A disk array's storage processor holds unsaved data in a volatile cache. When the mains fails, it needs three minutes to write that data away. It needs a replaceable battery backup unit that lies inside the processor assembly, takes over the 12 V bus, recharges from it and reports its state. Technicians swap it by hand and may hold it level by its front end. Volume is 50,000 a year.

The host fixes these interfaces, measured from the front centre of the edge it grips:

- The edge is 83 mm wide and 1.6 mm thick, with its underside 4 mm above a flat floor. Two sprung tabs reach 2.5 mm into side notches 2.4 mm wide and 3 mm deep, centred 5.6 mm back.
- Two upright, round-nosed 2.2 mm h7 pins stand 4.4 mm back: return 33.5 mm left, +12 V 22.5 mm right. They float 0.5 mm, lean up to 5°, and keep full diameter to 9 mm above the floor. The return pin is 1 mm longer.
- Signals use a 20-way, two-row, 1.0 mm pitch latching connector.
- Air enters from the front at 35 °C and about 2 m/s.

| Need | Target or limit |
|---|---|
| Output | 12 V ±5 %, 20 A |
| Hold-up at full load | 180 s, through 5 years on standby |
| Body, without signal lead | 210 mm long, 30 mm high |
| Handle | up to 20 mm further forward |
| Mass | 550 g |
| Heat given to the air | 15 W |
| Inrush from a live bus | 2 A |
| Removal | no tool, 30 N |
| Safety | IEC 62133-2; structural plastics UL 94 V-0; no unfused battery pole within a finger's reach |
| Cost | 90 US dollars ex works |

**Design reasoning**

## Three minutes at 252 W

The bus takes 12 V × 20 A = 240 W. I allow 12 W of converter loss, so the store gives 252 W, or 12.6 Wh in 180 s. If conversion stops at a pack voltage of 10.8 V, the current reaches 252 / 10.8 = 23.3 A. I size the pack's conductors for 25 A.

| Store | Result |
|---|---|
| Supercapacitors, about 5 Wh/kg | 12.6 / 5 = 2.5 kg; too heavy |
| Four high-power nickel-manganese-cobalt cells | Light, but they age faster when held full in warm air, and fail more violently |
| Four 1.1 Ah iron phosphate 18650 cells | 4 × 3.2 V × 1.1 Ah = 14.1 Wh; 12 % spare when new, too little for five years of ageing |
| Eight of these, four in series and two in parallel | 180 s at 25 A takes 1.25 of 2.2 Ah; chosen |

The last choice uses at most 57 % of the new capacity and leaves the rest for ageing. The cells weigh 8 × 39 = 312 g. The cost aim favours this catalogue size over a special flat cell.

## Eight cells under a 30 mm lid

| Layout | Result |
|---|---|
| Cells stacked two high | 2 × 18.4 = 36.8 mm; too high |
| Converter above the cells | 18.4 + 1.6 + 21 = 41 mm with its inductors; too high |
| Eight cells crosswise in one row | 18.8 mm longer than two lengthwise rows; 209.5 mm uses almost all the length |
| Four abreast in two lengthwise rows, board in front | 190.7 mm long; chosen |

The 83 × 53 mm board is itself the edge that the host grips. A moulded cover would need another mould, so a tray and a 0.2 mm shrink sleeve hold the pack.

The pack swings from about 10 to 14.2 V, while the bus allows 11.4 to 12.6 V. A direct connection therefore fails, and a two-way buck-boost converter is needed. One phase would put 25 A through a 25 A inductor before ripple. Two phases carry 12.5 A each.

## Copper between the cells

All links are 0.3 mm copper. The terminal link's 17 mm tail has 5.1 mm² and carries 4.9 A/mm². With no cooling it warms by ρJ²t/c = 1.7e-8 × (4.9e6)² × 180 / 3.45e6 = 21 K. Nickel has about four times the resistivity and would warm by more than 70 K.

The rear link carries the whole current from left to right. It is 17 mm high between the inner cells, or 16.2 mm past a weld slit: 5.1 A/mm².

The middle links are welded with the two rows side by side, where a laser can reach. They then fold to bring the rows into line. The two cells of a pair share a potential, so 0.4 mm of air between them is enough. Left and right cans differ by up to 10.7 V, so 0.3 mm paper stands between them.

## Keeping solder out of the springs

A slit spring socket soldered into the board could draw solder into its slits. I split the job. A closed copper tube is soldered first, then a phosphor bronze contact is pressed in from below.

The contact's four fingers close to 2.1 mm on the 2.2 mm pin, so each opens by 0.05 mm. As a uniform cantilever, the root sees 3Eδc/L² = 3 × 110,000 × 0.05 × 0.35 / 5.15² = 218 MPa; the taper lowers this. The tube stops a finger at 0.1 mm, so at most about 440 MPa against a yield near 550 MPa.

At about 1.5 N a finger and a friction of 0.5, two contacts hold with 8 × 1.5 × 0.5 = 6 N. Lifting the whole 470 g adds 4.6 N.

## Joining a live pack to the board

The terminal links end in legs that pass up through the board. They are live and unfused, so the board must be in line before they enter. The tray's pilot pins stand 1.9 mm higher than the legs. Potting then buries each soldered joint above the board. Under the board the legs stay bare, and a loose wire across their front faces would short the unfused pack. A 1.2 mm rib on the tray therefore runs from rail to rail, 2.8 mm ahead of the legs, and closes the 2.2 mm gap up to the board.

Held level by the front, about 0.37 kg of pack acts 79 mm behind the board screws: 285 N·mm. The tray's rails bear on the board 9 mm ahead of the screws, giving 285 / 9 = 32 N there and about 18 N in each screw. Brass inserts take the threads.

## Heat from eight transistors

Eight MOSFETs at 0.7 W give 5.6 W. The sink's feet stand on the board and squeeze the 1.5 mm pad to 1.15 mm, which is 23 %. Through the pad each MOSFET rises 0.7 × 1.15e-3 / (3 × 10.9e-6) = 25 K. The sink's 66 cm² of fin surface adds 5.6 / (50 × 0.0066) = 17 K at an assumed 50 W/m²K. That puts the top of the MOSFETs near 77 °C in 35 °C air.

## Pieces and processes at 50,000 a year

| Piece | Material | Process | What it asks of the shape |
|---|---|---|---|
| Tray | PBT-GF30 V0 | Injection mould | 1° draft, thin ribs, no undercuts |
| Pin guides | PA6-GF30 V0 | Injection mould | Draft, core pins from both ends |
| Links | Copper | Press tools | One thickness, round corners |
| Sockets | Tellurium copper, silvered | Turn | Bores from one end |
| Contacts | Phosphor bronze, silvered | Turn, tumble, slit | Slits open at the tip |
| Heat sink | Aluminium 6063-T6, black anodised | Extrude, saw, mill | One section, straight cuts |
| Pull tab | PC V0 film | Steel-rule die | Flat, slots 3 mm wide |
| Insulators, rings, barrier | Fish paper | Steel-rule die | Flat |
| Thermal pad | Silicone | Steel-rule die | Flat |
| Labels | PET | Steel-rule die | Flat |
| Power board | FR4 | Etch, laminate, drill | 1.6 mm thick, routed notches |

Cells, inductors, capacitor, MOSFETs, thermistors, connectors, harnesses, sleeve, potting, inserts, screws, washers and cable tie are bought.

## Assembly without shorting the pack

1. Stick paper rings on the positive ends. Weld the middle links to both rows, then fold the rows into line.
2. Only now weld the rear and terminal links. With the rows side by side they would touch and short the cells.
3. Add the rear insulator, and bond the cells into the tray. Fit the barrier, thermistors and end insulator, then shrink the sleeve and label it.
4. Separately, solder the board's parts. Fit the sink, pad and pull tab, press in the contacts and glue on the guides.
5. Lower the board over the pilot pins, screw it down, solder the legs and pot them.
6. Plug in and tie the sense wires, plug in the host harness, then program and test.

## Check against the brief

| Target | Verdict |
|---|---|
| 12 V ±5 %, 20 A | To be tested |
| 180 s through 5 years | To be tested; needs at most 57 % of new capacity |
| Body 210 × 30 mm | Met: 190.7 × 26.6 mm, over the inductors |
| Handle 20 mm | Met: 15.3 mm |
| Mass 550 g | Met: about 470 g |
| Heat 15 W | To be tested; estimate 12 W |
| Inrush 2 A | To be tested; a soft-start switch, not drawn here, at 2.2 V/ms into the 330 µF capacitor would draw 0.7 A |
| Removal 30 N, no tool | To be tested; estimate 11 N |
| IEC 62133-2 | To be tested; the fuse and the protection circuits are not drawn |
| V-0 structural plastics | Met by grade: tray, guides, tab. Not shown for the sleeve, which needs a flame grade specified |
| Poles out of reach | Met at the links: paper, end wall and potting cover them; under the board a rib closes the 2.2 mm gap ahead of the legs. To be tested at the sense connector and at the board's copper ahead of the fuse |
| 90 dollars | Not costed; catalogue cells, the sleeve and pressed links serve it, but all parts and work must be priced before release |
| Held level by the front | To be tested; estimate 18 N in each board screw |
| Recharge, state report | Not shown; the control and monitoring circuits must still be designed |
| Host interfaces | Edge height and thickness, pin places and 20-way connector met as drawn. Edge width missed ahead of the notches' centres: 80 mm, not 83, so their front walls are only 1.5 mm deep; widen the board there to 83 mm, or have the host's maker accept it. Entry of pins floated 0.5 mm and leaned 5° to be tested |

Weak spots, and what they still need:

- The sockets are rigid. Lifting the front 11 mm about the rear end, to clear the longer pin, tilts the unit about 3.4°, so the host's pins must lean with it; they may lean 5°.
- The soldered legs lie 7 mm behind the board screws and feel any opening of that joint. Their strain when the unit is held level must be worked out.
- Nothing is sealed, and the converter is open to handling. This stays open: it needs a cover, or the buyer must say whether bare handling is allowed.
- The pack stands behind the sink and partly blocks its air. The assumed 50 W/m²K must be measured in the host; if it is lower, the sink needs more surface.

design.py (build123d, millimetres) builds the pieces and their assembly, and ends with product, the parts list, where each made piece names the folder of its shop programs. Its other words: bodies: what moves as one, the first standing still; joins: how the copies of a body hold; flexible: thin and springy; cables: drawn only; order: each copy with the way it comes from, and how far; show: about six seconds of the product at work; part_of: the larger machine; in_place: wound, tied or threaded where it sits; yearly: how many are made in a year; spec: the ratings, loads, sizes and flows of such a product; tools: tool points with their payload; unit: two parts of one bought reducer or screw.

FILE: design.py
import math

from build123d import *


# Power board. Its edges and notches lie between the host's retaining tabs; y = 0 is its front edge.
BOARD_W, NOSE_W, BOARD_L, BOARD_T, BOARD_Z = 83, 80, 53, 1.6, 4
TOP = BOARD_Z + BOARD_T
NOTCH_Y, NOTCH_W, NOTCH_DEPTH = 5.6, 2.4, 3
MOUNTS, MOUNT_HOLE = [(-31, 43), (31, 43)], 2.7
PILOTS, PILOT_HOLE, PILOT_D, PILOT_H = [(-33.2, 49.5), (33.2, 49.5)], 2.3, 2, 4.5  # they enter the board before the live legs do
CAP_AT, CAP_D, CAP_H, CAP_SEAT, SEAT_T, SEAT_CORNER = (-17, 9.3), 10, 10.3, 10.3, 1, 1.6
LED_AT = (28.4, 3.2)

# Power sockets, return and +12 V, for the host's two round-nosed, floating pins of 2.2 h7
SOCKETS = [(-33.5, 4.4), (22.5, 4.4)]
POST_D, POST_H, POST_BORE, COLLAR_D, COLLAR_H = 3.8, 3.4, 2.7, 4.6, 0.5
SOCKET_HOLE, SHANK_D, SHANK_L, SEAT_D, SEAT_L, STOP_D, LIP_T = 4.2, 4, 4.4, 3.3, 4.6, 3.15, 0.4
PIN_D, PIN_GRIP, ENTRY_D, LEAD_IN, LAND_L = 2.2, 0.1, 2.3, 0.3, 0.5  # the return pin is the longer one and makes first
FLANGE_T, HEAD_L, HEAD_GRIP, RELIEF_D, RELIEF_W = 0.4, 1.8, 0.04, 3.2, 0.5
ROOT_D, TIP_D, FINGER_L, SLITS, SLIT_W = 3.1, 2.95, 5.4, 2, 0.4
LAND_D, HEAD_D = PIN_D - PIN_GRIP, SEAT_D + HEAD_GRIP
GUIDE_W, GUIDE_L, GUIDE_R, GUIDE_EDGE = 10, 6.8, 2, 1
GUIDE_BORE, THROAT_D, FUNNEL_D, FUNNEL_H, SOLDER_ROOM = SHANK_D + 0.05, 2.4, 3.8, 0.6, (5.2, 0.6)
GUIDE_FLOOR = TOP - SHANK_L - FLANGE_T

# Inductors: a pair of PQ cores round an edge-wound coil
INDUCTORS = [(-32.4, 23), (32.4, 23)]
CORE_W, CORE_L, CORE_H, CORE_BACK, CORE_SEAM, BASE_T = 16.4, 28, 19.5, 4, 0.15, 1.5
WINDOW_D, WINDOW_GAP, WAIST_L, WAIST_DROP, CORE_POST = 20, 15, 9.5, 2, 11.6
COIL_D, WIRE_W, WIRE_T, COIL_PITCH, TURNS = 18, 3, 0.9, 1.05, 6.5
COIL_R = (COIL_D - WIRE_W) / 2
COIL_ENDS = [(-TURNS * COIL_PITCH / 2, COIL_R), (TURNS * COIL_PITCH / 2, -COIL_R)]
COIL_SLOT, LEAD_L = (3.7, 1.1), 2.6

# Heat sink, pad and converter MOSFETs
SINK_X, SINK_Y, SINK_H, SINK_BASE = 5.2, 15.5, 19, 3.2
FINS, FIN_T, FIN_PITCH, ROWS, ROW_PITCH, CUT_W = 10, 1, 3.1, 6, 3.5, 1
SINK_W, SINK_L = (FINS - 1) * FIN_PITCH + FIN_T, ROWS * ROW_PITCH - CUT_W
SINK_TAP, SINK_HOLE, SINK_SCREW_X = 2, 2.2, (FINS - 2) * FIN_PITCH / 2
SINK_SCREWS = [(SINK_X + s * SINK_SCREW_X, SINK_Y) for s in (-1, 1)]
PAD_W, PAD_L, PAD_T, PAD_SQUEEZE = 18.6, 21, 1.5, 0.35
FET_W, FET_H, FET_PITCH, FET_ROWS = 3.3, 0.9, 4.7, (8.2, 12.9, 18.1, 22.8)
RECESS_W, RECESS_H = 19, FET_H + PAD_T - PAD_SQUEEZE
FETS = [(SINK_X + s * FET_PITCH, y) for s in (-1, 1) for y in FET_ROWS]

# Pull tab
TAB_X, TAB_T, TAB_W, TAB_NECK, TAB_TIP, TAB_ARC, TAB_SHOULDER = -5, 0.5, 25, 21, 15.3, 7.2, 3.5
TAB_SLOT, TAB_SLOT_PITCH, TAB_SLOT_Y = (6, 3), 9, -1.3  # slots 3 wide for the steel rule
TAB_ROOT, STRAP_W, STRAP_HOLE = 6.5, 9.2, 3  # an adhesive root under the board, and a strap under the left sink screw

# Cells: IEC 18650, sized over their insulating wrappers, four abreast in two rows; wired 4 in series and 2 in parallel
CELL_D, CELL_L, CELL_EDGE, CAP_RISE, BUTTON_D = 18.4, 65, 0.5, 1.2, 6.6
CELL_PITCH, CELL_Y, CELL_Z = 18.8, 56.6, 11.8
CELL_XS = [(i - 1.5) * CELL_PITCH for i in range(4)]
PAPER_T, RING_D, RING_BORE, COVER_D, COVER_WAIST = 0.3, 18, 9, 17.2, 12.4
BARRIER_H = 8.4  # paper between the left and the right cells, whose cans are up to 10.7 V apart
LINK_T, LINK_W, LINK_H, LINK_R, WELD_SLIT = 0.3, 31, 12, 3, (7, 0.8)
REAR_LINK_H, BRIDGE_W, BRIDGE_H, TONGUE_R = 15, 50, 2, 0.5
FOLD_W, FOLD_R, FOLD_DROP = 20, 0.3, 8.8  # unfolded, a middle link reaches two rows that stand side by side
REAR_COVER, REAR_COVER_R, REAR_COVER_Z = (70, 15.6), 4.5, 12
TAIL_W, TAIL_Z, LEG_Y, LEG_TOP, LEG_LEAD, BEND_R, LEG_SLOT = 17, 2.2, 50, 6.6, 0.8, 0.5, (18, 1)
LEG_PLAY = 0.2  # to the nearer wall of the slot, filled with solder
LEG_FRONT = LEG_Y + LEG_SLOT[1] / 2 - LEG_PLAY - LINK_T
POT_W, POT_Y, POT_TOP, POT_R = 20.6, 47.5, 8, 1  # potting over each pole of the pack
MID_Y = CELL_Y + CELL_L + LINK_T + FOLD_R
ROW_YS = (CELL_Y, MID_Y + FOLD_R + LINK_T)
REAR_Y = ROW_YS[1] + CELL_L
BEAD_D, BEAD_L, BEAD_YS = 2.4, 6, (90, 150)
BEAD_Z = CELL_Z + math.sqrt(((CELL_D + BEAD_D) / 2 + 0.03) ** 2 - (CELL_PITCH / 2) ** 2)

# Sleeve and labels
FILM, SLEEVE_EDGE, SLEEVE_OVER, ARCH_Z = 0.2, 1.6, 2.1, 18.8
DIP_R, DIP_DEPTH, DIP_L = 12, 1.2, 9
PACK_TOP = CELL_Z + CELL_D / 2 + FILM
LABEL_T, LABEL_R = 0.1, 2
SERIAL_LABEL, RATING_LABEL, REAR_LABEL = (53, 28.5), (42, 64.5), (40, 12)
SERIAL_Y, RATING_Y, REAR_LABEL_Y = 78.7, 129.4, 169.6

# Tray under the cells and the board's rear end
TRAY_W, TRAY_Y, WALL, RAIL_W, TRAY_EDGE, DRAFT = 70, 34, 1.6, 3.5, 1.6, 1
RIB_T, ROOT_R, SADDLE_Z, SADDLE_PITCH, GLUE = 1.2, 0.4, 6.5, 29, 0.05
GUARD_Y = 46.6  # a rib ahead of the live legs, clear of their solder and of the sense header's
END_WALL_Z, END_WALL_R = 19.2, 6
BOSS_D, INSERT_D, INSERT_L, WASHER_T = 7, 3.5, 3.5, 0.5
TRAY_END = REAR_Y + LINK_T + PAPER_T + 0.1 + WALL
SLEEVE_ENDS = (CELL_Y - SLEEVE_OVER, TRAY_END + 0.6)
SLEEVE_Y, SLEEVE_L = sum(SLEEVE_ENDS) / 2, SLEEVE_ENDS[1] - SLEEVE_ENDS[0]

# Host harness: 2 x 10 wire-to-board connector, 1.0 mm pitch
HOST_AT, HOST_HEADER, HOST_PLUG, HOST_FLANGE = (-15.8, 33.8), (12.2, 4.6, 5), (11, 3.4, 4.4), (12.4, 4.8, 0.8)
HOST_WAYS, HOST_PITCH, HOST_ROW, HOST_WIRE, HOST_TAIL = 10, 1, 1.6, 0.8, (0.3, 1.6, 0.3)
KEY_W, KEY_T, KEY_PITCH = 1, 0.5, 6.5
HOLD_DOWN = (1, 2, 0.3)  # a soldered tab at each end of the header
LATCH_W, LATCH_T, BARB, BARB_L, BARB_DROP, THUMB_H = 3, 0.5, 0.4, 0.8, 3.2, 2.6  # on the face opposite the keys
HARNESS = [((-16.5, 35, 24.5), 6), ((-19, 36, 35), 20), ((-25, 36, 46.5), 36), ((-33.5, 36, 56.5), 43)]  # places and leans
FREE_END, FREE_LEAN = (-46.8, 36, 69.8), 41

# Sense harness: 2 x 4 wire-to-board connector, 2.0 mm pitch, keyed and latched like the host's
SENSE_AT, SENSE_HEADER, SENSE_PLUG, SENSE_FLANGE = (11.7, 43.5), (10, 5, 5), (8.6, 3.8, 4), (10, 5, 1)
SENSE_WAYS, SENSE_PITCH, SENSE_WIRE, SENSE_HOLE = 4, 2, 1.1, 0.85
SENSE_PINS = [((i - (SENSE_WAYS - 1) / 2) * SENSE_PITCH, s * SENSE_PITCH / 2) for i in range(SENSE_WAYS) for s in (-1, 1)]
TIE_AT, TIE_BORE, TIE_W, TIE_T, TIE_HEAD = (-0.8, 51, 14.9), 4, 2, 0.6, (4, 3.6, 3.4)

UP = (Align.CENTER, Align.CENTER, Align.MIN)
DOWN = (Align.CENTER, Align.CENTER, Align.MAX)


def make_board():
    with BuildPart() as board:
        with BuildSketch():
            Rectangle(NOSE_W, BOARD_L, align=(Align.CENTER, Align.MIN))
            with Locations((0, NOTCH_Y)):
                Rectangle(BOARD_W, BOARD_L - NOTCH_Y, align=(Align.CENTER, Align.MIN))
            with Locations((-BOARD_W / 2, NOTCH_Y), (BOARD_W / 2, NOTCH_Y)):
                SlotOverall(2 * NOTCH_DEPTH, NOTCH_W, mode=Mode.SUBTRACT)
            sense_pins = [(SENSE_AT[0] + x, SENSE_AT[1] + y) for x, y in SENSE_PINS]
            for places, d in ((SOCKETS, SOCKET_HOLE), (MOUNTS, MOUNT_HOLE), (PILOTS, PILOT_HOLE), (SINK_SCREWS, SINK_HOLE), (sense_pins, SENSE_HOLE)):
                with Locations(*places):
                    Circle(d / 2, mode=Mode.SUBTRACT)
            with Locations(*INDUCTORS), Locations(*COIL_ENDS):
                SlotOverall(*COIL_SLOT, rotation=90, mode=Mode.SUBTRACT)
            with Locations((-CELL_PITCH, LEG_Y), (CELL_PITCH, LEG_Y)):
                SlotOverall(*LEG_SLOT, mode=Mode.SUBTRACT)
        extrude(amount=BOARD_T)
    return board.part


def make_socket():
    """The collar sits on the board at z = 0. The wall is closed, so no solder gets in; the bore is the fingers' stop."""
    with BuildPart() as socket:
        Cylinder(POST_D / 2, POST_H, align=UP)
        Cylinder(COLLAR_D / 2, COLLAR_H, align=UP)
        Cylinder(SHANK_D / 2, SHANK_L, align=DOWN)
        with Locations(Plane.XY.offset(-SHANK_L).reverse()):
            CounterBoreHole(POST_BORE / 2, STOP_D / 2, SHANK_L + POST_H - LIP_T)
            Hole(SEAT_D / 2, SEAT_L)
    return socket.part


def make_contact():
    """Pressed into the soldered socket up to its flange, at z = 0. Its solid head centres the pin before four tapered fingers grip it."""
    tip, head = HEAD_L + FINGER_L, HEAD_D / 2
    with BuildPart() as contact:
        with BuildSketch(Plane.XZ):
            Polygon((ENTRY_D / 2 + LEAD_IN, -FLANGE_T), (SHANK_D / 2, -FLANGE_T), (SHANK_D / 2, 0), (RELIEF_D / 2, 0), (RELIEF_D / 2, RELIEF_W),
                    (head, RELIEF_W), (head, HEAD_L - LEAD_IN), (ROOT_D / 2, HEAD_L), (TIP_D / 2, tip), (LAND_D / 2, tip), (LAND_D / 2, tip - LAND_L),
                    (ENTRY_D / 2, tip - LAND_L - 0.07), (ENTRY_D / 2, LEAD_IN - FLANGE_T), align=None)
        revolve(axis=Axis.Z)
        with Locations((0, 0, HEAD_L)):
            for k in range(SLITS):
                Box(SLIT_W, SHANK_D, FINGER_L, rotation=(0, 0, k * 180 / SLITS), align=UP, mode=Mode.SUBTRACT)
    return contact.part


def make_pin_guide():
    """It sits on the socket's shank, clear of the solder, and shuts the contact in."""
    with BuildPart() as guide:
        with BuildSketch(Plane.XY.offset(BOARD_Z)):
            RectangleRounded(GUIDE_W, GUIDE_L, GUIDE_R)
        extrude(amount=-BOARD_Z, taper=DRAFT)
        fillet(guide.edges().group_by(Axis.Z)[0], GUIDE_EDGE)
        with Locations((0, 0, BOARD_Z)):
            CounterBoreHole(THROAT_D / 2, GUIDE_BORE / 2, BOARD_Z - GUIDE_FLOOR)
            Hole(SOLDER_ROOM[0] / 2, SOLDER_ROOM[1])
        Cone(FUNNEL_D / 2, THROAT_D / 2, FUNNEL_H, align=UP, mode=Mode.SUBTRACT)
    return guide.part


def make_core():
    """The coil's axis is x; the two halves come glued together at x = 0."""
    half = CORE_W / 2
    with BuildPart() as core:
        with BuildSketch(Plane.YZ):
            Rectangle(CORE_L, CORE_H)
            with Locations((0, CORE_H / 2)):
                waist = [(-WINDOW_GAP / 2, 0), (-WAIST_L / 2, -WAIST_DROP), (WAIST_L / 2, -WAIST_DROP), (WINDOW_GAP / 2, 0)]
                Polygon(*waist, align=None, mode=Mode.SUBTRACT)
        extrude(amount=half)
        chamfer(core.faces().sort_by(Axis.X)[0].edges().filter_by(Axis.Z), CORE_SEAM)
        with BuildSketch(Plane.YZ):
            Circle(WINDOW_D / 2)
            Rectangle(WINDOW_GAP, CORE_H)
            Rectangle(WINDOW_D, CORE_H / 2, align=(Align.CENTER, Align.MAX))
            Circle(CORE_POST / 2, mode=Mode.SUBTRACT)
        extrude(amount=half - CORE_BACK, mode=Mode.SUBTRACT)
        mirror(about=Plane.YZ)
    return core.part


def make_coil():
    """Flat wire on edge; both ends run straight down through the board."""
    with BuildPart() as coil:
        path = Edge.make_helix(COIL_PITCH, TURNS * COIL_PITCH, COIL_R, center=(0, 0, COIL_ENDS[0][0]))
        with BuildSketch(Plane.XZ), Locations((COIL_R, COIL_ENDS[0][0])):
            RectangleRounded(WIRE_W, WIRE_T, WIRE_T / 3)
        sweep(path=path, is_frenet=True)
        for end in coil.faces().filter_by(GeomType.PLANE):
            extrude(end, CORE_H / 2 + BASE_T + LEAD_L, dir=(0, -1, 0))
    return Plane(origin=(0, 0, 0), x_dir=(0, 1, 0), z_dir=(1, 0, 0)).location * coil.part


def make_inductor_base():
    with BuildPart() as base:
        Box(CORE_W, CORE_L, BASE_T, align=UP)
        with BuildSketch(), Locations(*COIL_ENDS):
            SlotOverall(*COIL_SLOT, rotation=90)
        extrude(amount=BASE_T, mode=Mode.SUBTRACT)
    return base.part


def make_capacitor_can():
    with BuildPart() as can:
        Cylinder(CAP_D / 2, CAP_H - SEAT_T, align=UP)
        fillet(can.edges().filter_by(GeomType.CIRCLE), 0.6)
        with Locations((0, 0, 2)):
            Torus(CAP_D / 2 + 0.4, 0.8, mode=Mode.SUBTRACT)  # the crimp that holds the seal
    return can.part


def make_capacitor_seat():
    """Its cut corners mark the positive side."""
    with BuildPart() as seat:
        Box(CAP_SEAT, CAP_SEAT, SEAT_T, align=UP)
        chamfer(seat.edges().filter_by(Axis.Z).group_by(Axis.Y)[0], SEAT_CORNER)
    return seat.part


def make_sink_section():
    with BuildSketch() as section:
        Rectangle(SINK_W, SINK_BASE, align=(Align.CENTER, Align.MIN))
        with GridLocations(FIN_PITCH, 0, FINS, 1):
            Rectangle(FIN_T, SINK_H, align=(Align.CENTER, Align.MIN))
        Rectangle(RECESS_W, 2 * RECESS_H, mode=Mode.SUBTRACT)
    return section.sketch


def make_heat_sink():
    with BuildPart() as sink:
        with BuildSketch(Plane.XZ):
            add(make_sink_section())
        extrude(amount=SINK_L / 2, both=True)
        with Locations((0, 0, SINK_BASE)), GridLocations(0, ROW_PITCH, 1, ROWS - 1):
            Box(SINK_W, CUT_W, SINK_H, align=UP, mode=Mode.SUBTRACT)
        with Locations((0, 0, SINK_BASE)), GridLocations(2 * SINK_SCREW_X, 0, 2, 1):
            Hole(SINK_TAP / 2, SINK_BASE)
    return sink.part


def rounded_sheet(width, length, radius, thickness):
    with BuildPart() as sheet:
        with BuildSketch():
            RectangleRounded(width, length, radius)
        extrude(amount=thickness)
    return sheet.part


def make_thermal_pad():
    return rounded_sheet(PAD_W, PAD_L, 0.5, PAD_T)


def make_serial_label():
    return rounded_sheet(*SERIAL_LABEL, LABEL_R, LABEL_T)


def make_rating_label():
    return rounded_sheet(*RATING_LABEL, LABEL_R, LABEL_T)


def make_rear_label():
    return rounded_sheet(*REAR_LABEL, LABEL_R, LABEL_T)


def make_mosfet():
    return rounded_sheet(FET_W, FET_W, 0.1, FET_H)


def make_pull_tab():
    side = [(TAB_W / 2, TAB_ARC - TAB_TIP), (TAB_W / 2, -TAB_SHOULDER), (TAB_NECK / 2, 0), (TAB_NECK / 2, TAB_ROOT)]
    corners, screw_x = side + [(-x, y) for x, y in reversed(side)], SINK_SCREWS[0][0] - TAB_X
    with BuildPart() as tab:
        with BuildSketch() as blank:
            with BuildLine():
                Polyline(*corners)
                ThreePointArc(corners[-1], (0, -TAB_TIP), corners[0])
            make_face()
            with Locations((screw_x, SINK_Y / 2)):
                SlotCenterToCenter(SINK_Y, STRAP_W, rotation=90)
            fillet([v for v in blank.vertices() if v.Y < SINK_Y / 2], 0.6)
            with Locations((screw_x, SINK_Y)):
                Circle(STRAP_HOLE / 2, mode=Mode.SUBTRACT)
            with Locations((0, TAB_SLOT_Y)), GridLocations(TAB_SLOT_PITCH, 0, 2, 1):
                SlotOverall(*TAB_SLOT, mode=Mode.SUBTRACT)
        extrude(amount=TAB_T, dir=(0, 0, 1))
    return tab.part


def make_cell():
    with BuildPart() as cell:
        Cylinder(CELL_D / 2, CELL_L - CAP_RISE, align=UP)
        chamfer(cell.edges().filter_by(GeomType.CIRCLE), CELL_EDGE)
        Cylinder(BUTTON_D / 2, CELL_L, align=UP)
    return cell.part


def make_terminal_ring():
    with BuildPart() as ring:
        Cylinder(RING_D / 2, PAPER_T, align=UP)
        Hole(RING_BORE / 2)
    return ring.part


def make_end_insulator():
    """The dips between the cells let the sense wires through."""
    with BuildPart() as cover:
        with BuildSketch():
            Rectangle(3 * CELL_PITCH, COVER_WAIST)
            with GridLocations(CELL_PITCH, 0, 4, 1):
                Circle(COVER_D / 2)
        extrude(amount=PAPER_T)
    return cover.part


def make_rear_insulator():
    return rounded_sheet(*REAR_COVER, REAR_COVER_R, PAPER_T)


def make_cell_barrier():
    return rounded_sheet(REAR_Y - CELL_Y, BARRIER_H, 0.5, PAPER_T)


def link_plate(cells, height, tongue=None):
    """A plate over so many cell ends, slit at each so that it lies flat for the welds on both sides."""
    with BuildSketch() as plate:
        RectangleRounded(LINK_W + (cells - 2) * CELL_PITCH, height, LINK_R)
        if tongue:
            width, reach = tongue
            with Locations((0, reach / 2)):
                Rectangle(width, abs(reach))
            fillet([v for v in plate.vertices() if math.isclose(abs(v.X), width / 2)], TONGUE_R)
        with GridLocations(CELL_PITCH, 0, cells, 1):
            SlotOverall(*WELD_SLIT, mode=Mode.SUBTRACT)
    return plate.sketch


def make_middle_link():
    """One strip, welded flat to both rows and then folded, so that the rows lie end to end; the fold is below."""
    with BuildPart() as link:
        with BuildSketch(Plane.YZ), Locations((0, -FOLD_DROP)):
            Circle(FOLD_R + LINK_T)
            Circle(FOLD_R, mode=Mode.SUBTRACT)
            Rectangle(LINK_H, LINK_H, align=(Align.CENTER, Align.MIN), mode=Mode.SUBTRACT)
        extrude(amount=FOLD_W / 2, both=True)
        with BuildSketch(Plane.XZ.offset(FOLD_R), Plane.XZ.offset(-FOLD_R - LINK_T)):
            add(link_plate(2, LINK_H, (FOLD_W, -FOLD_DROP)))
        extrude(amount=LINK_T)
    return link.part


def make_rear_link():
    """It is higher in the middle, where the whole current crosses from the left cells to the right."""
    with BuildPart() as link:
        extrude(link_plate(4, REAR_LINK_H, (BRIDGE_W, -REAR_LINK_H / 2 - BRIDGE_H)), LINK_T)
    return link.part


def make_terminal_link():
    """The plate lies on the cell ends at y = 0; its tail runs under the board and up through a slot."""
    low, leg, top = TAIL_Z - CELL_Z, LEG_FRONT - CELL_Y, LEG_TOP - CELL_Z
    with BuildPart() as link:
        with BuildSketch(Plane.YZ) as tail:
            Polygon((0, -LINK_H / 2), (-LINK_T, -LINK_H / 2), (-LINK_T, low + LINK_T), (leg + LINK_T, low + LINK_T),
                    (leg + LINK_T, top), (leg, top), (leg, low), (0, low), align=None)
            fillet(tail.vertices().group_by(Axis.Y)[1], BEND_R)
            fillet(tail.vertices().group_by(Axis.Y)[0], BEND_R + LINK_T)
        extrude(amount=TAIL_W / 2, both=True)
        chamfer(link.edges().filter_by(Axis.Y).group_by(Axis.Z)[-1], LEG_LEAD)
        with BuildSketch(Plane.XZ):
            add(link_plate(2, LINK_H, (TAIL_W, -LINK_H / 2 - 2)))
        extrude(amount=LINK_T)
    return link.part

def make_potting():
    """As cured: it buries a leg with its pad and solder, and fills the gap between board and cells down to the tail."""
    back, low = CELL_Y - LINK_T - PAPER_T, TAIL_Z + LINK_T + GLUE
    with BuildPart() as pot:
        with BuildSketch(Plane.YZ):
            Polygon((POT_Y, TOP), (BOARD_L, TOP), (BOARD_L, low), (back, low), (back, POT_TOP), (POT_Y, POT_TOP), align=None)
        extrude(amount=POT_W / 2, both=True)
        fillet(pot.edges().group_by(Axis.Z)[-1].sort_by(Axis.Y)[:3], POT_R)
        with Locations((0, LEG_FRONT + LINK_T / 2, LEG_TOP)):
            Box(TAIL_W, LINK_T, LEG_TOP - TOP, align=DOWN, mode=Mode.SUBTRACT)
    return pot.part


def make_thermistor():
    with BuildPart() as bead:
        Cylinder(BEAD_D / 2, BEAD_L, rotation=(90, 0, 0))
        fillet(bead.edges().filter_by(GeomType.CIRCLE), BEAD_D / 3)
    return bead.part


def make_tray():
    """Two wide rails carry the board, as far as the first saddle; a rib between them shields the live legs, and the end wall the rear link."""
    length, floor, back = TRAY_END - TRAY_Y, FILM + WALL, (Align.CENTER, Align.MAX)
    rows = [(0, y + CELL_L / 2) for y in ROW_YS]
    saddles = [(0, y + k * SADDLE_PITCH) for _, y in rows for k in (-1, 0, 1)]
    with BuildPart() as tray:
        with Locations((0, TRAY_Y + length / 2, FILM)):
            Box(TRAY_W, length, 2 * WALL, align=UP)
        fillet(tray.edges().filter_by(Axis.Y).group_by(Axis.Z)[0], TRAY_EDGE)
        split(bisect_by=Plane.XY.offset(floor), keep=Keep.BOTTOM)
        with BuildPart() as walls:
            with BuildSketch(Plane.XY.offset(floor)):
                for width, end in ((WALL, TRAY_END), (RAIL_W, saddles[0][1])):
                    with Locations((0, end)), GridLocations(TRAY_W - width, 0, 2, 1):
                        Rectangle(width, end - TRAY_Y, align=back)
                with Locations(*MOUNTS):
                    Circle(BOSS_D / 2)
                with Locations(*saddles):
                    Rectangle(TRAY_W - WALL, RIB_T)
                with Locations(*rows), GridLocations(CELL_PITCH, 0, 3, 1):
                    Rectangle(RIB_T, 2 * SADDLE_PITCH)
                with Locations((0, MID_Y)):
                    Rectangle(RIB_T, CELL_L)  # only the middle rib runs on between the folds of the links
            extrude(amount=BOARD_Z - floor)
            with Locations((0, 0, floor)), Locations(*saddles):
                Box(3 * CELL_PITCH, RIB_T, SADDLE_Z - floor, align=UP)
            with Locations((0, TRAY_END - WALL / 2, floor)):
                Box(TRAY_W, WALL, END_WALL_Z - floor, align=UP)
            draft([f for f in walls.faces() if abs(f.normal_at().Z) < 0.5], Plane.XY.offset(floor), DRAFT)
        fillet(tray.edges().filter_by(Axis.Y).group_by(Axis.Z)[-1], END_WALL_R)
        roots = tray.edges().filter_by_position(Axis.Z, floor, floor).filter_by_position(Axis.Y, TRAY_Y + 0.1, TRAY_END - 0.1)
        fillet(roots.filter_by_position(Axis.X, 0.1 - TRAY_W / 2, TRAY_W / 2 - 0.1), ROOT_R)
        with BuildSketch(Plane.YZ), Locations((GUARD_Y, floor)):
            Trapezoid(RIB_T, BOARD_Z - floor, 90 - DRAFT, align=(Align.CENTER, Align.MIN))
        extrude(amount=(TRAY_W - RAIL_W) / 2, both=True)  # its ends run into the rails
        with BuildSketch(Plane.XZ.offset(-CELL_Y)), Locations((0, CELL_Z)), GridLocations(CELL_PITCH, 0, 4, 1):
            Circle(CELL_D / 2 + GLUE)
        extrude(amount=CELL_Y - REAR_Y, mode=Mode.SUBTRACT)
        with Locations(*[(x, y, BOARD_Z) for x, y in PILOTS]):
            Cone(PILOT_D / 2, PILOT_D / 2 - PILOT_H * math.tan(math.radians(DRAFT)), PILOT_H, align=UP)
        chamfer(tray.edges(Select.LAST).group_by(Axis.Z)[-1], PILOT_D / 4)
        with Locations(*[(x, y, BOARD_Z) for x, y in MOUNTS]):
            Hole(INSERT_D / 2)
    return tray.part


def sleeve_body(film):
    """What the film is drawn tight over, grown by film; it dips between the cells at both ends."""
    half = SLEEVE_L / 2 - FILM + film
    lean = math.degrees(math.atan(DIP_DEPTH / DIP_L))
    (x0, z0, r0), (x1, z1, r1) = (TRAY_W / 2 - TRAY_EDGE, FILM + TRAY_EDGE, TRAY_EDGE + film), (CELL_XS[3], CELL_Z, CELL_D / 2 + film)
    way = math.atan2(z1 - z0, x1 - x0) - math.acos((r0 - r1) / math.hypot(x1 - x0, z1 - z0))
    low, high = [(x + r * math.cos(way), z + r * math.sin(way)) for x, z, r in ((x0, z0, r0), (x1, z1, r1))]
    with BuildPart() as body:
        with BuildSketch(Plane.XZ):
            with BuildLine():
                Line((0, z0 - r0), (x0, z0 - r0))
                RadiusArc((x0, z0 - r0), low, -r0)
                Line(low, high)
                RadiusArc(high, (x1, z1 + r1), -r1)
                Line((x1, z1 + r1), (0, z1 + r1))
                mirror(about=Plane.YZ)
            make_face()
        extrude(amount=half, both=True)
        fillet(body.edges().group_by(Axis.Y)[0] + body.edges().group_by(Axis.Y)[-1], SLEEVE_EDGE - FILM + film)
        for s in (-1, 1):
            with Locations((0, s * SLEEVE_L / 2, PACK_TOP + DIP_R - DIP_DEPTH)), GridLocations(CELL_PITCH, 0, 3, 1):
                Cylinder(DIP_R + FILM - film, 3 * DIP_L, rotation=(90 - s * lean, 0, 0), mode=Mode.SUBTRACT)
    return body.part


def make_sleeve():
    """As shrunk: each end turns in and leaves an arched opening."""
    edge = TRAY_W / 2 + FILM
    with BuildPart() as sleeve:
        add(sleeve_body(FILM))
        add(sleeve_body(0), mode=Mode.SUBTRACT)
        for s in (-1, 1):
            with BuildSketch(Plane.XZ.offset(s * SLEEVE_L / 2)):
                with BuildLine():
                    Polyline((-edge, BOARD_Z), (-edge, -1), (edge, -1), (edge, BOARD_Z))
                    ThreePointArc((edge, BOARD_Z), (0, ARCH_Z), (-edge, BOARD_Z))
                make_face()
            extrude(amount=SLEEVE_OVER, both=True, mode=Mode.SUBTRACT)
    return sleeve.part


def make_insert():
    with BuildPart() as insert:
        Cylinder(INSERT_D / 2, INSERT_L, align=DOWN)
        Hole(2.5 / 2)
    return insert.part


def make_screw(d, length, head):
    """ISO 7045 pan head with its cross recess."""
    with BuildPart() as screw:
        Cylinder(d, head, align=UP)
        fillet(screw.edges().sort_by(Axis.Z)[-1], head / 2)
        Cylinder(d / 2, length, align=DOWN)
        with Locations((0, 0, head)):
            for turn in (0, 90):
                Box(d, d / 4, head / 2, rotation=(0, 0, turn), align=DOWN, mode=Mode.SUBTRACT)
    return screw.part


def make_washer(d):
    """DIN 137 wave washer, pressed flat."""
    with BuildPart() as washer:
        Cylinder(d + 0.5, WASHER_T, align=UP)
        Hole(d / 2 + 0.1)
    return washer.part


def make_header(size, plug, surface_mount=False):
    """Two key slots in the front wall; on the back, a ramp for the plug's latch."""
    wall, catch = size[1] / 2, size[2] - BARB_DROP
    with BuildPart() as header:
        Box(*size, align=UP)
        with Locations((0, 0, size[2])):
            Box(*plug, align=DOWN, mode=Mode.SUBTRACT)
            with Locations((0, -(plug[1] + KEY_T) / 2)), GridLocations(KEY_PITCH, 0, 2, 1):
                Box(KEY_W, 2 * KEY_T, plug[2], align=DOWN, mode=Mode.SUBTRACT)
        with BuildSketch(Plane.YZ):
            Polygon((wall, catch), (wall + BARB, catch), (wall + BARB, catch + BARB), (wall, catch + BARB + BARB_L), align=None)
        extrude(amount=LATCH_W / 2, both=True)
        if surface_mount:
            with GridLocations(HOST_PITCH, size[1], HOST_WAYS, 2):
                Box(*HOST_TAIL, align=UP)
            with GridLocations(size[0] + HOLD_DOWN[0], 0, 2, 1):
                Box(*HOLD_DOWN, align=UP)
    return header.part


def make_plug(size, flange, header, ways, pitch, row, wire):
    """The flange stands on z = 0; the wires leave along +z. A thumb on the latch's top rocks its hook off the header's ramp."""
    hook = header[1] / 2 + 0.05
    arm, low = hook + BARB, -BARB_DROP - 0.05
    with BuildPart() as plug:
        Box(*size, align=DOWN)
        Box(*flange, align=UP)
        with Locations((0, -(size[1] + KEY_T) / 2)), GridLocations(KEY_PITCH, 0, 2, 1):
            Box(KEY_W, KEY_T, size[2], align=DOWN)
        with Locations((0, -flange[1] / 2)):
            Box(KEY_PITCH - KEY_W, 2 * KEY_T, flange[2], align=UP)  # a lip for the fingernail
        with BuildSketch(Plane.YZ):
            Polygon((0, 0), (arm, 0), (arm, low), (hook, low), (arm, low - BARB_L), (arm + LATCH_T, low - BARB_L),
                    (arm + LATCH_T, THUMB_H), (arm, THUMB_H), (arm, LATCH_T), (0, LATCH_T), align=None)
        extrude(amount=LATCH_W / 2, both=True)
        with Locations((0, 0, flange[2])), GridLocations(pitch, row, ways, 2):
            Box(wire, wire, flange[2] / 2, align=DOWN, mode=Mode.SUBTRACT)
    return plug.part


def make_cable_tie():
    with BuildPart() as tie:
        Cylinder(TIE_BORE / 2 + TIE_T, TIE_W)
        with Locations((-(TIE_BORE + TIE_HEAD[0]) / 2, 0)):
            Box(*TIE_HEAD)
        fillet(tie.edges().filter_by_position(Axis.X, -TIE_BORE - TIE_HEAD[0], -TIE_BORE), TIE_T)
        Hole(TIE_BORE / 2)
    return tie.part


def leaning(at, lean):
    return Location(at, (0, -lean, 0))


def cable(d, finish, *stations):
    return {"d": d, "finish": finish, "through": [["unit", list(at), list(way)] for at, way in stations]}


def host_wires():
    """Twenty wires leave the header in two rows, gather into a bundle and spread again."""
    for i in range(2 * HOST_WAYS):
        flat = ((i // 2 - (HOST_WAYS - 1) / 2) * HOST_PITCH, (i % 2 - 0.5) * HOST_ROW)
        bundled = ((i // 4 - 2) * (HOST_WIRE + 0.25), (i % 4 - 1.5) * (HOST_WIRE + 0.1))
        places = [Location((*HOST_AT, TOP + HOST_HEADER[2] + HOST_FLANGE[2] / 2)) * Pos(*flat),
                  *[leaning(at, lean) * Pos(*bundled) for at, lean in HARNESS],
                  leaning(FREE_END, FREE_LEAN) * Pos(*flat, -HOST_FLANGE[2] / 2)]
        yield cable(HOST_WIRE, "#b4b8c4 plastic", *[(p.position, Plane(p).z_dir) for p in places])


def sense_wires():
    """Five cell taps and two thermistors with a common return; they run in the grooves between the cells."""
    groove_z, face_y = CELL_Z + COVER_WAIST / 2 + 0.7, CELL_Y - 1.3
    back, up = (0, 1, 0), (0, 0, 1)
    groove = lambda x: [((x, CELL_Y, groove_z), back), ((x, CELL_Y + 8, groove_z), back)]
    across = lambda s, z: [((s * 8, face_y - 1, z), (s, 0.1, 0)), ((s * (CELL_PITCH - 4), face_y, z + 0.5), (s, 0, 0.3))]
    on_terminal = lambda s: across(s, 15) + [((s * CELL_PITCH, CELL_Y - LINK_T, CELL_Z + LINK_H / 2), back)]
    on_middle = lambda s: across(s, 16.4) + groove(s * CELL_PITCH) + [((s * CELL_PITCH, MID_Y - FOLD_R - LINK_T, CELL_Z + LINK_H / 2), back)]
    on_bead = lambda x, y, s: groove(x) + [((x, y - 12, groove_z), back), ((s * 0.5, y - BEAD_L / 2, BEAD_Z), back)]
    on_rear = groove(-1.8) + [((-1.8, REAR_Y - 10, groove_z), back), ((-1.8, REAR_Y, groove_z), back)]
    runs = [("#2a35a8", on_terminal(-1)), ("#4a78c0", on_middle(-1)), ("#12a892", on_rear), ("#c99a62", on_bead(0.6, BEAD_YS[0], 1)),
            ("#d8683c", on_bead(-0.6, BEAD_YS[0], -1)), ("#d42a3c", on_terminal(1)), ("#7a5a44", on_middle(1)), ("#ecd84a", on_bead(1.8, BEAD_YS[1], 1))]
    for k, ((x, y), (colour, run)) in enumerate(zip(SENSE_PINS, runs)):
        u, v = (k // 3 - 1) * SENSE_WIRE, (k % 3 - 1) * SENSE_WIRE
        x, y, z = SENSE_AT[0] + x, SENSE_AT[1] + y, TOP + SENSE_HEADER[2] + SENSE_FLANGE[2] / 2
        yield cable(SENSE_WIRE, colour + " plastic", ((x, y, z), up), ((x - 1.5, y + 2.5, z + 2.8 + v / 2), (-1, 1, -0.2)),
                    ((4.5 + u / 2, 49.5 + v, 9.5 + u), (-1, 0.2, 0)), ((TIE_AT[0] + u, TIE_AT[1] + v, TIE_AT[2]), up), *run)
    yield cable(SENSE_WIRE, "#c99a62 plastic", ((0.5, BEAD_YS[0] - BEAD_L / 2, BEAD_Z), up), ((0, BEAD_YS[0] + BEAD_L, groove_z), back),
                ((0, BEAD_YS[1] - 12, groove_z), back), ((-0.5, BEAD_YS[1] - BEAD_L / 2, BEAD_Z), back))


# Cells 1 to 4 are the front row from the left, 5 to 8 the rear row; the left four have their positive end to the rear.
CELLS = [Location((x, y + (CELL_L if x > 0 else 0), CELL_Z), (90 if x > 0 else -90, 0, 0)) for y in ROW_YS for x in CELL_XS]
UPRIGHT, TURNED = (90, 0, 0), (0, 0, 180)
CORE_Z = TOP + BASE_T + CORE_H / 2
SINK_SEATS = [(*at, BOARD_Z - under - WASHER_T) for at, under in zip(SINK_SCREWS, (TAB_T, 0))]

if __name__ == "__main__":
    cell, ring, terminal_link, middle_link = make_cell(), make_terminal_ring(), make_terminal_link(), make_middle_link()
    socket, guide, core, coil, base, mosfet = make_socket(), make_pin_guide(), make_core(), make_coil(), make_inductor_base(), make_mosfet()
    thermistor, insert, board_screw, sink_screw = make_thermistor(), make_insert(), make_screw(2.5, 5, 2.1), make_screw(SINK_TAP, 6, 1.6)
    board_washer, sink_washer, contact, potting = make_washer(2.5), make_washer(SINK_TAP), make_contact(), make_potting()
    host_plug = make_plug(HOST_PLUG, HOST_FLANGE, HOST_HEADER, HOST_WAYS, HOST_PITCH, HOST_ROW, HOST_WIRE)
    sense_plug = make_plug(SENSE_PLUG, SENSE_FLANGE, SENSE_HEADER, SENSE_WAYS, SENSE_PITCH, SENSE_PITCH, SENSE_WIRE)
    assembly = Compound(children=[
        Location((0, 0, 0)) * make_tray(),  # Tray-1
        *[Location((x, y, BOARD_Z)) * insert for x, y in MOUNTS],  # Insert
        *[place * cell for place in CELLS],  # Cell
        *[place * Pos(0, 0, CELL_L - CAP_RISE) * ring for place in CELLS],  # Terminal ring
        *[Location((s * CELL_PITCH, CELL_Y, CELL_Z)) * terminal_link for s in (-1, 1)],  # Terminal link
        *[Location((s * CELL_PITCH, MID_Y, CELL_Z)) * middle_link for s in (-1, 1)],  # Middle link
        Location((0, REAR_Y + LINK_T, CELL_Z), UPRIGHT) * make_rear_link(),  # Rear link-1
        Location((0, CELL_Y - LINK_T, CELL_Z), UPRIGHT) * make_end_insulator(),  # End insulator-1
        Location((0, REAR_Y + LINK_T + PAPER_T, REAR_COVER_Z), UPRIGHT) * make_rear_insulator(),  # Rear insulator-1
        Location((CELL_XS[1] + CELL_D / 2, MID_Y, SADDLE_Z + BARRIER_H / 2), (90, 90, 0)) * make_cell_barrier(),  # Cell barrier-1
        *[Location((0, y, BEAD_Z)) * thermistor for y in BEAD_YS],  # Thermistor
        Location((0, SLEEVE_Y, 0)) * make_sleeve(),  # Sleeve-1
        Location((0, SERIAL_Y, PACK_TOP)) * make_serial_label(),  # Serial label-1
        Location((0, RATING_Y, PACK_TOP)) * make_rating_label(),  # Rating label-1
        Location((0, REAR_LABEL_Y, PACK_TOP)) * make_rear_label(),  # Rear label-1
        Location((0, 0, BOARD_Z)) * make_board(),  # Power board-1
        *[Location((x, y, TOP)) * board_washer for x, y in MOUNTS],  # Board washer
        *[Location((x, y, TOP + WASHER_T)) * board_screw for x, y in MOUNTS],  # Board screw
        *[Location((s * CELL_PITCH, 0, 0)) * potting for s in (-1, 1)],  # Potting
        *[Location((x, y, TOP)) * socket for x, y in SOCKETS],  # Socket
        *[Location((x, y, TOP - SHANK_L)) * contact for x, y in SOCKETS],  # Contact
        *[Location((x, y, 0)) * guide for x, y in SOCKETS],  # Pin guide
        Location((TAB_X, 0, BOARD_Z - TAB_T)) * make_pull_tab(),  # Pull tab-1
        *[Location((x, y, TOP)) * base for x, y in INDUCTORS],  # Inductor base
        *[Location((x, y, CORE_Z)) * core for x, y in INDUCTORS],  # Inductor core
        *[Location((x, y, CORE_Z)) * coil for x, y in INDUCTORS],  # Inductor coil
        Location((*CAP_AT, TOP)) * make_capacitor_seat(),  # Capacitor seat-1
        Location((*CAP_AT, TOP + SEAT_T)) * make_capacitor_can(),  # Capacitor can-1
        *[Location((x, y, TOP)) * mosfet for x, y in FETS],  # MOSFET
        Location((SINK_X, SINK_Y, TOP + RECESS_H - PAD_T)) * make_thermal_pad(),  # Thermal pad-1
        Location((SINK_X, SINK_Y, TOP)) * make_heat_sink(),  # Heat sink-1
        *[Location(at) * sink_washer for at in SINK_SEATS],  # Sink washer
        *[Location(at, (180, 0, 0)) * sink_screw for at in SINK_SEATS],  # Sink screw
        Location((*HOST_AT, TOP)) * make_header(HOST_HEADER, HOST_PLUG, surface_mount=True),  # Host header-1
        Location((*HOST_AT, TOP + HOST_HEADER[2])) * host_plug,  # Host plug-1
        leaning(FREE_END, FREE_LEAN) * Rot(0, 180, 0) * host_plug,  # Host plug-2
        Location((*SENSE_AT, TOP), TURNED) * make_header(SENSE_HEADER, SENSE_PLUG),  # Sense header-1
        Location((*SENSE_AT, TOP + SENSE_HEADER[2]), TURNED) * sense_plug,  # Sense plug-1
        Location(TIE_AT) * make_cable_tie(),  # Cable tie-1
    ])


def copies(name, *numbers):
    return [f"{name}-{n}" for n in numbers]


def put(names, way, travel=30):
    return {"put": names, "from": way, "travel": travel}


ABOVE, BELOW, FRONT, REAR = [0, 0, 1], [0, 0, -1], [0, -1, 0], [0, 1, 0]
BOARD = "Power board-1"
INDUCTOR, CAPACITOR = "power inductor 4.7 uH 25 A, PQ ferrite core, flat wire", "electrolytic capacitor 330 uF 25 V, 10 x 10, surface mount"
LINK = {"material": "copper", "finish": "copper"}
PAPER = {"material": "card", "finish": "#1f3d38 plastic"}  # adhesive fish paper
LABEL = {"material": "PET", "finish": "#dfe8f0 plastic"}
# Each parallel pair: its cells, the link on its front end and the link on its rear end
PAIRS = [((1, 2), "Terminal link-1", "Middle link-1"), ((3, 4), "Terminal link-2", "Middle link-2"),
         ((5, 6), "Middle link-1", "Rear link-1"), ((7, 8), "Middle link-2", "Rear link-1")]

product = {
    "name": "Battery backup unit for a storage processor, 12 V, 26.4 Wh",
    "yearly": 50000,
    "part_of": "storage processor of a disk array",
    "pieces": {
        "Tray": {"folder": "tray", "material": "PBT-GF30 V0", "finish": "black plastic"},
        "Terminal ring": {"folder": "terminal_ring", **PAPER},
        "End insulator": {"folder": "end_insulator", **PAPER},
        "Rear insulator": {"folder": "rear_insulator", **PAPER},
        "Cell barrier": {"folder": "cell_barrier", **PAPER},
        "Terminal link": {"folder": "terminal_link", **LINK},
        "Middle link": {"folder": "middle_link", **LINK},
        "Rear link": {"folder": "rear_link", **LINK},
        "Serial label": {"folder": "serial_label", **LABEL},
        "Rating label": {"folder": "rating_label", **LABEL},
        "Rear label": {"folder": "rear_label", **LABEL},
        "Power board": {"folder": "power_board", "material": "FR4", "finish": "#0f8f72 plastic"},  # solder mask
        "Socket": {"folder": "socket", "material": "copper", "finish": "silver"},  # free-cutting tellurium copper
        "Contact": {"folder": "contact", "material": "phosphor bronze", "finish": "silver"},
        "Pin guide": {"folder": "pin_guide", "material": "PA6-GF30 V0", "finish": "black plastic"},
        "Pull tab": {"folder": "pull_tab", "material": "PC V0", "finish": "#62a4d4 plastic", "flexible": True},
        "Thermal pad": {"folder": "thermal_pad", "material": "silicone", "finish": "white plastic"},  # soft filled silicone, 3 W/mK
        "Heat sink": {"folder": "heat_sink", "material": "aluminium 6063-T6", "finish": "black anodised"},
        "Cell": {"bought": "18650 lithium iron phosphate cell 3.2 V 1.1 Ah 30 A", "material": "steel DC01", "finish": "nickel", "grams": 39},
        "Thermistor": {"bought": "NTC thermistor 10k, epoxy bead", "finish": "black plastic", "grams": 0.2},

        "Sleeve": {"bought": "heat-shrink sleeve, 100 lay-flat, 0.2 wall", "material": "PET", "finish": "#4b6a7e plastic", "flexible": True, "grams": 6},
        "Potting": {"bought": "RTV silicone potting compound, neutral cure, V0", "material": "silicone", "finish": "black rubber", "grams": 0.8},
        "Insert": {"bought": "INSERT M2.5x3.5"},
        "Board screw": {"bought": "ISO7045 M2.5x5"},

        "Board washer": {"bought": "DIN137 M2.5"},
        "Sink screw": {"bought": "ISO7045 M2x6"},
        "Sink washer": {"bought": "DIN137 M2"},
        "Inductor base": {"bought": INDUCTOR, "material": "bakelite", "finish": "black plastic", "grams": 1},
        "Inductor core": {"bought": INDUCTOR, "material": "ferrite", "finish": "#6a6e6e paint", "grams": 28},  # bare grey ferrite
        "Inductor coil": {"bought": INDUCTOR, "material": "copper", "finish": "copper", "grams": 8},  # enamelled
        "Capacitor seat": {"bought": CAPACITOR, "material": "PPS-GF40", "finish": "black plastic", "grams": 0.2},
        "Capacitor can": {"bought": CAPACITOR, "material": "aluminium", "finish": "aluminium", "grams": 1.1},
        "MOSFET": {"bought": "MOSFET chip 30 V 60 A, 3.3 x 3.3 mm, 0.7 W", "finish": "black plastic", "grams": 0.1},
        # The headers are of reflow-proof nylon, and headers and plugs hold tinned contacts
        "Host header": {"bought": "board header 2 x 10, 1.0 mm pitch, keyed, with hold-down tabs", "material": "PA6", "finish": "#cdbf9f plastic", "grams": 0.4},
        "Host plug": {"bought": "crimp plug 2 x 10, 1.0 mm pitch, keyed, latching", "material": "PA6", "finish": "#f0eee6 plastic", "grams": 0.3},
        "Sense header": {"bought": "board header 2 x 4, 2.0 mm pitch, keyed", "material": "PA6", "finish": "#e4e0d4 plastic", "grams": 0.4},
        "Sense plug": {"bought": "crimp plug 2 x 4, 2.0 mm pitch, keyed, latching", "material": "PA6", "finish": "#f0eee6 plastic", "grams": 0.3},
        "Cable tie": {"bought": "cable tie 2 x 60", "material": "PA6", "finish": "white plastic", "flexible": True, "grams": 0.1},
    },
    "bodies": {"unit": []},
    "joins": [
        *[[link, f"Cell-{n}", "weld"] for cells, *links in PAIRS for link in links for n in cells],  # laser spot welds
        *[[f"Terminal ring-{n}", f"Cell-{n}", "glue"] for n in range(1, 9)],
        *[[f"Cell-{n}", "Tray-1", "glue"] for n in range(1, 9)],
        *[[f"Thermistor-{n}", f"Cell-{4 * n - k}", "glue"] for n in (1, 2) for k in (1, 2)],
        *[["End insulator-1", link, "glue"] for link in copies("Terminal link", 1, 2)],
        ["Rear insulator-1", "Rear link-1", "glue"],
        *[["Cell barrier-1", cell, "glue"] for cell in copies("Cell", 2, 6)],
        *[[label, "Sleeve-1", "glue"] for label in ("Serial label-1", "Rating label-1", "Rear label-1")],
        *[[insert, "Tray-1", "press"] for insert in copies("Insert", 1, 2)],  # knurled and melted in
        *[[name, BOARD, "solder"] for name in copies("Socket", 1, 2) + copies("Inductor coil", 1, 2) + copies("Terminal link", 1, 2)
          + copies("MOSFET", *range(1, 9)) + ["Capacitor seat-1", "Host header-1", "Sense header-1"]],
        *[[name, BOARD, "glue"] for name in copies("Pin guide", 1, 2) + copies("Inductor base", 1, 2) + copies("Potting", 1, 2) + ["Pull tab-1"]],
        *[[f"{name}-{n}", f"Socket-{n}", how] for name, how in (("Contact", "press"), ("Pin guide", "glue")) for n in (1, 2)],
        ["Thermal pad-1", "Heat sink-1", "glue"],  # by its own tack
        *[[f"{end} plug-1", f"{end} header-1", "snap"] for end in ("Host", "Sense")],
    ],
    "cables": [*host_wires(), *sense_wires()],
    "order": [
        {"put": copies("Cell", 5, 6, 7, 8)},
        put(copies("Terminal ring", 5, 6), REAR), put(copies("Terminal ring", 7, 8), FRONT),
        put(copies("Middle link", 1, 2), FRONT),  # each link has its tap wire soldered on before it meets a cell
        {"group": "front row", "steps": [
            {"put": copies("Cell", 1, 2, 3, 4)},
            put(copies("Terminal ring", 1, 2), REAR), put(copies("Terminal ring", 3, 4), FRONT)]},
        put(["@front row"], FRONT),  # welded beside the rear row and swung into line about the folds
        put(["Rear link-1"], REAR), put(copies("Terminal link", 1, 2), FRONT),  # only once the rows are in line: side by side, these links would touch and short the cells
        put(["Rear insulator-1"], REAR),
        {"group": "tray", "steps": [{"put": ["Tray-1"]}, put(copies("Insert", 1, 2), ABOVE)]},
        put(["@tray"], BELOW),
        put(["Cell barrier-1"], ABOVE), put(copies("Thermistor", 1, 2), ABOVE),
        {"put": ["End insulator-1"], "path": [[0, -2, 0], [0, 0, 30]]},
        {"put": ["Sleeve-1"], "in_place": "shrunk"},
        put(["Serial label-1", "Rating label-1", "Rear label-1"], ABOVE),
        {"group": "board", "steps": [
            {"put": [BOARD]},
            put(copies("MOSFET", *range(1, 9)) + copies("Socket", 1, 2) + ["Host header-1", "Sense header-1"], ABOVE),
            put(["Capacitor seat-1", "Capacitor can-1"], ABOVE),
            *[put([f"Inductor {part}-{n}" for part in ("base", "coil", "core")], ABOVE) for n in (1, 2)],
            {"group": "sink", "steps": [{"put": ["Heat sink-1"]}, put(["Thermal pad-1"], BELOW)]},
            put(["@sink"], ABOVE), put(["Pull tab-1"], BELOW),
            put(copies("Sink washer", 1, 2), BELOW), put(copies("Sink screw", 1, 2), BELOW),
            put(copies("Contact", 1, 2), BELOW), put(copies("Pin guide", 1, 2), BELOW)]},
        put(["@board"], ABOVE),
        put(copies("Board washer", 1, 2), ABOVE), put(copies("Board screw", 1, 2), ABOVE),  # the links' legs are soldered once these are tight
        {"put": copies("Potting", 1, 2), "in_place": "poured"},
        put(["Sense plug-1"], ABOVE),
        {"put": ["Cable tie-1"], "in_place": "tied"},
        put(copies("Host plug", 1, 2), ABOVE),  # one harness; the second plug hangs on its wires until it goes into the host
    ],
    "show": [{"light": False, "seconds": 1}, {"light": True, "seconds": 5}],
    "spec": {
        "volts": 12, "watts": 240, "grams": 470,
        "mates": [],
        "swap": {"pull": ABOVE, "grip": "Pull tab-1", "tools": False},  # the host's two retaining tabs free it, and the front tilts up first
        "air": {"in": FRONT, "watts": 12, "rise": 15, "m_s": 2},  # the board's loss; the cells store theirs, and warm by 11 K in 180 s
        "amps": {**dict.fromkeys(copies("Socket", 1, 2) + copies("Contact", 1, 2), 20),
                 **dict.fromkeys(copies("Terminal link", 1, 2) + copies("Middle link", 1, 2) + ["Rear link-1"], 25)},
    },
}
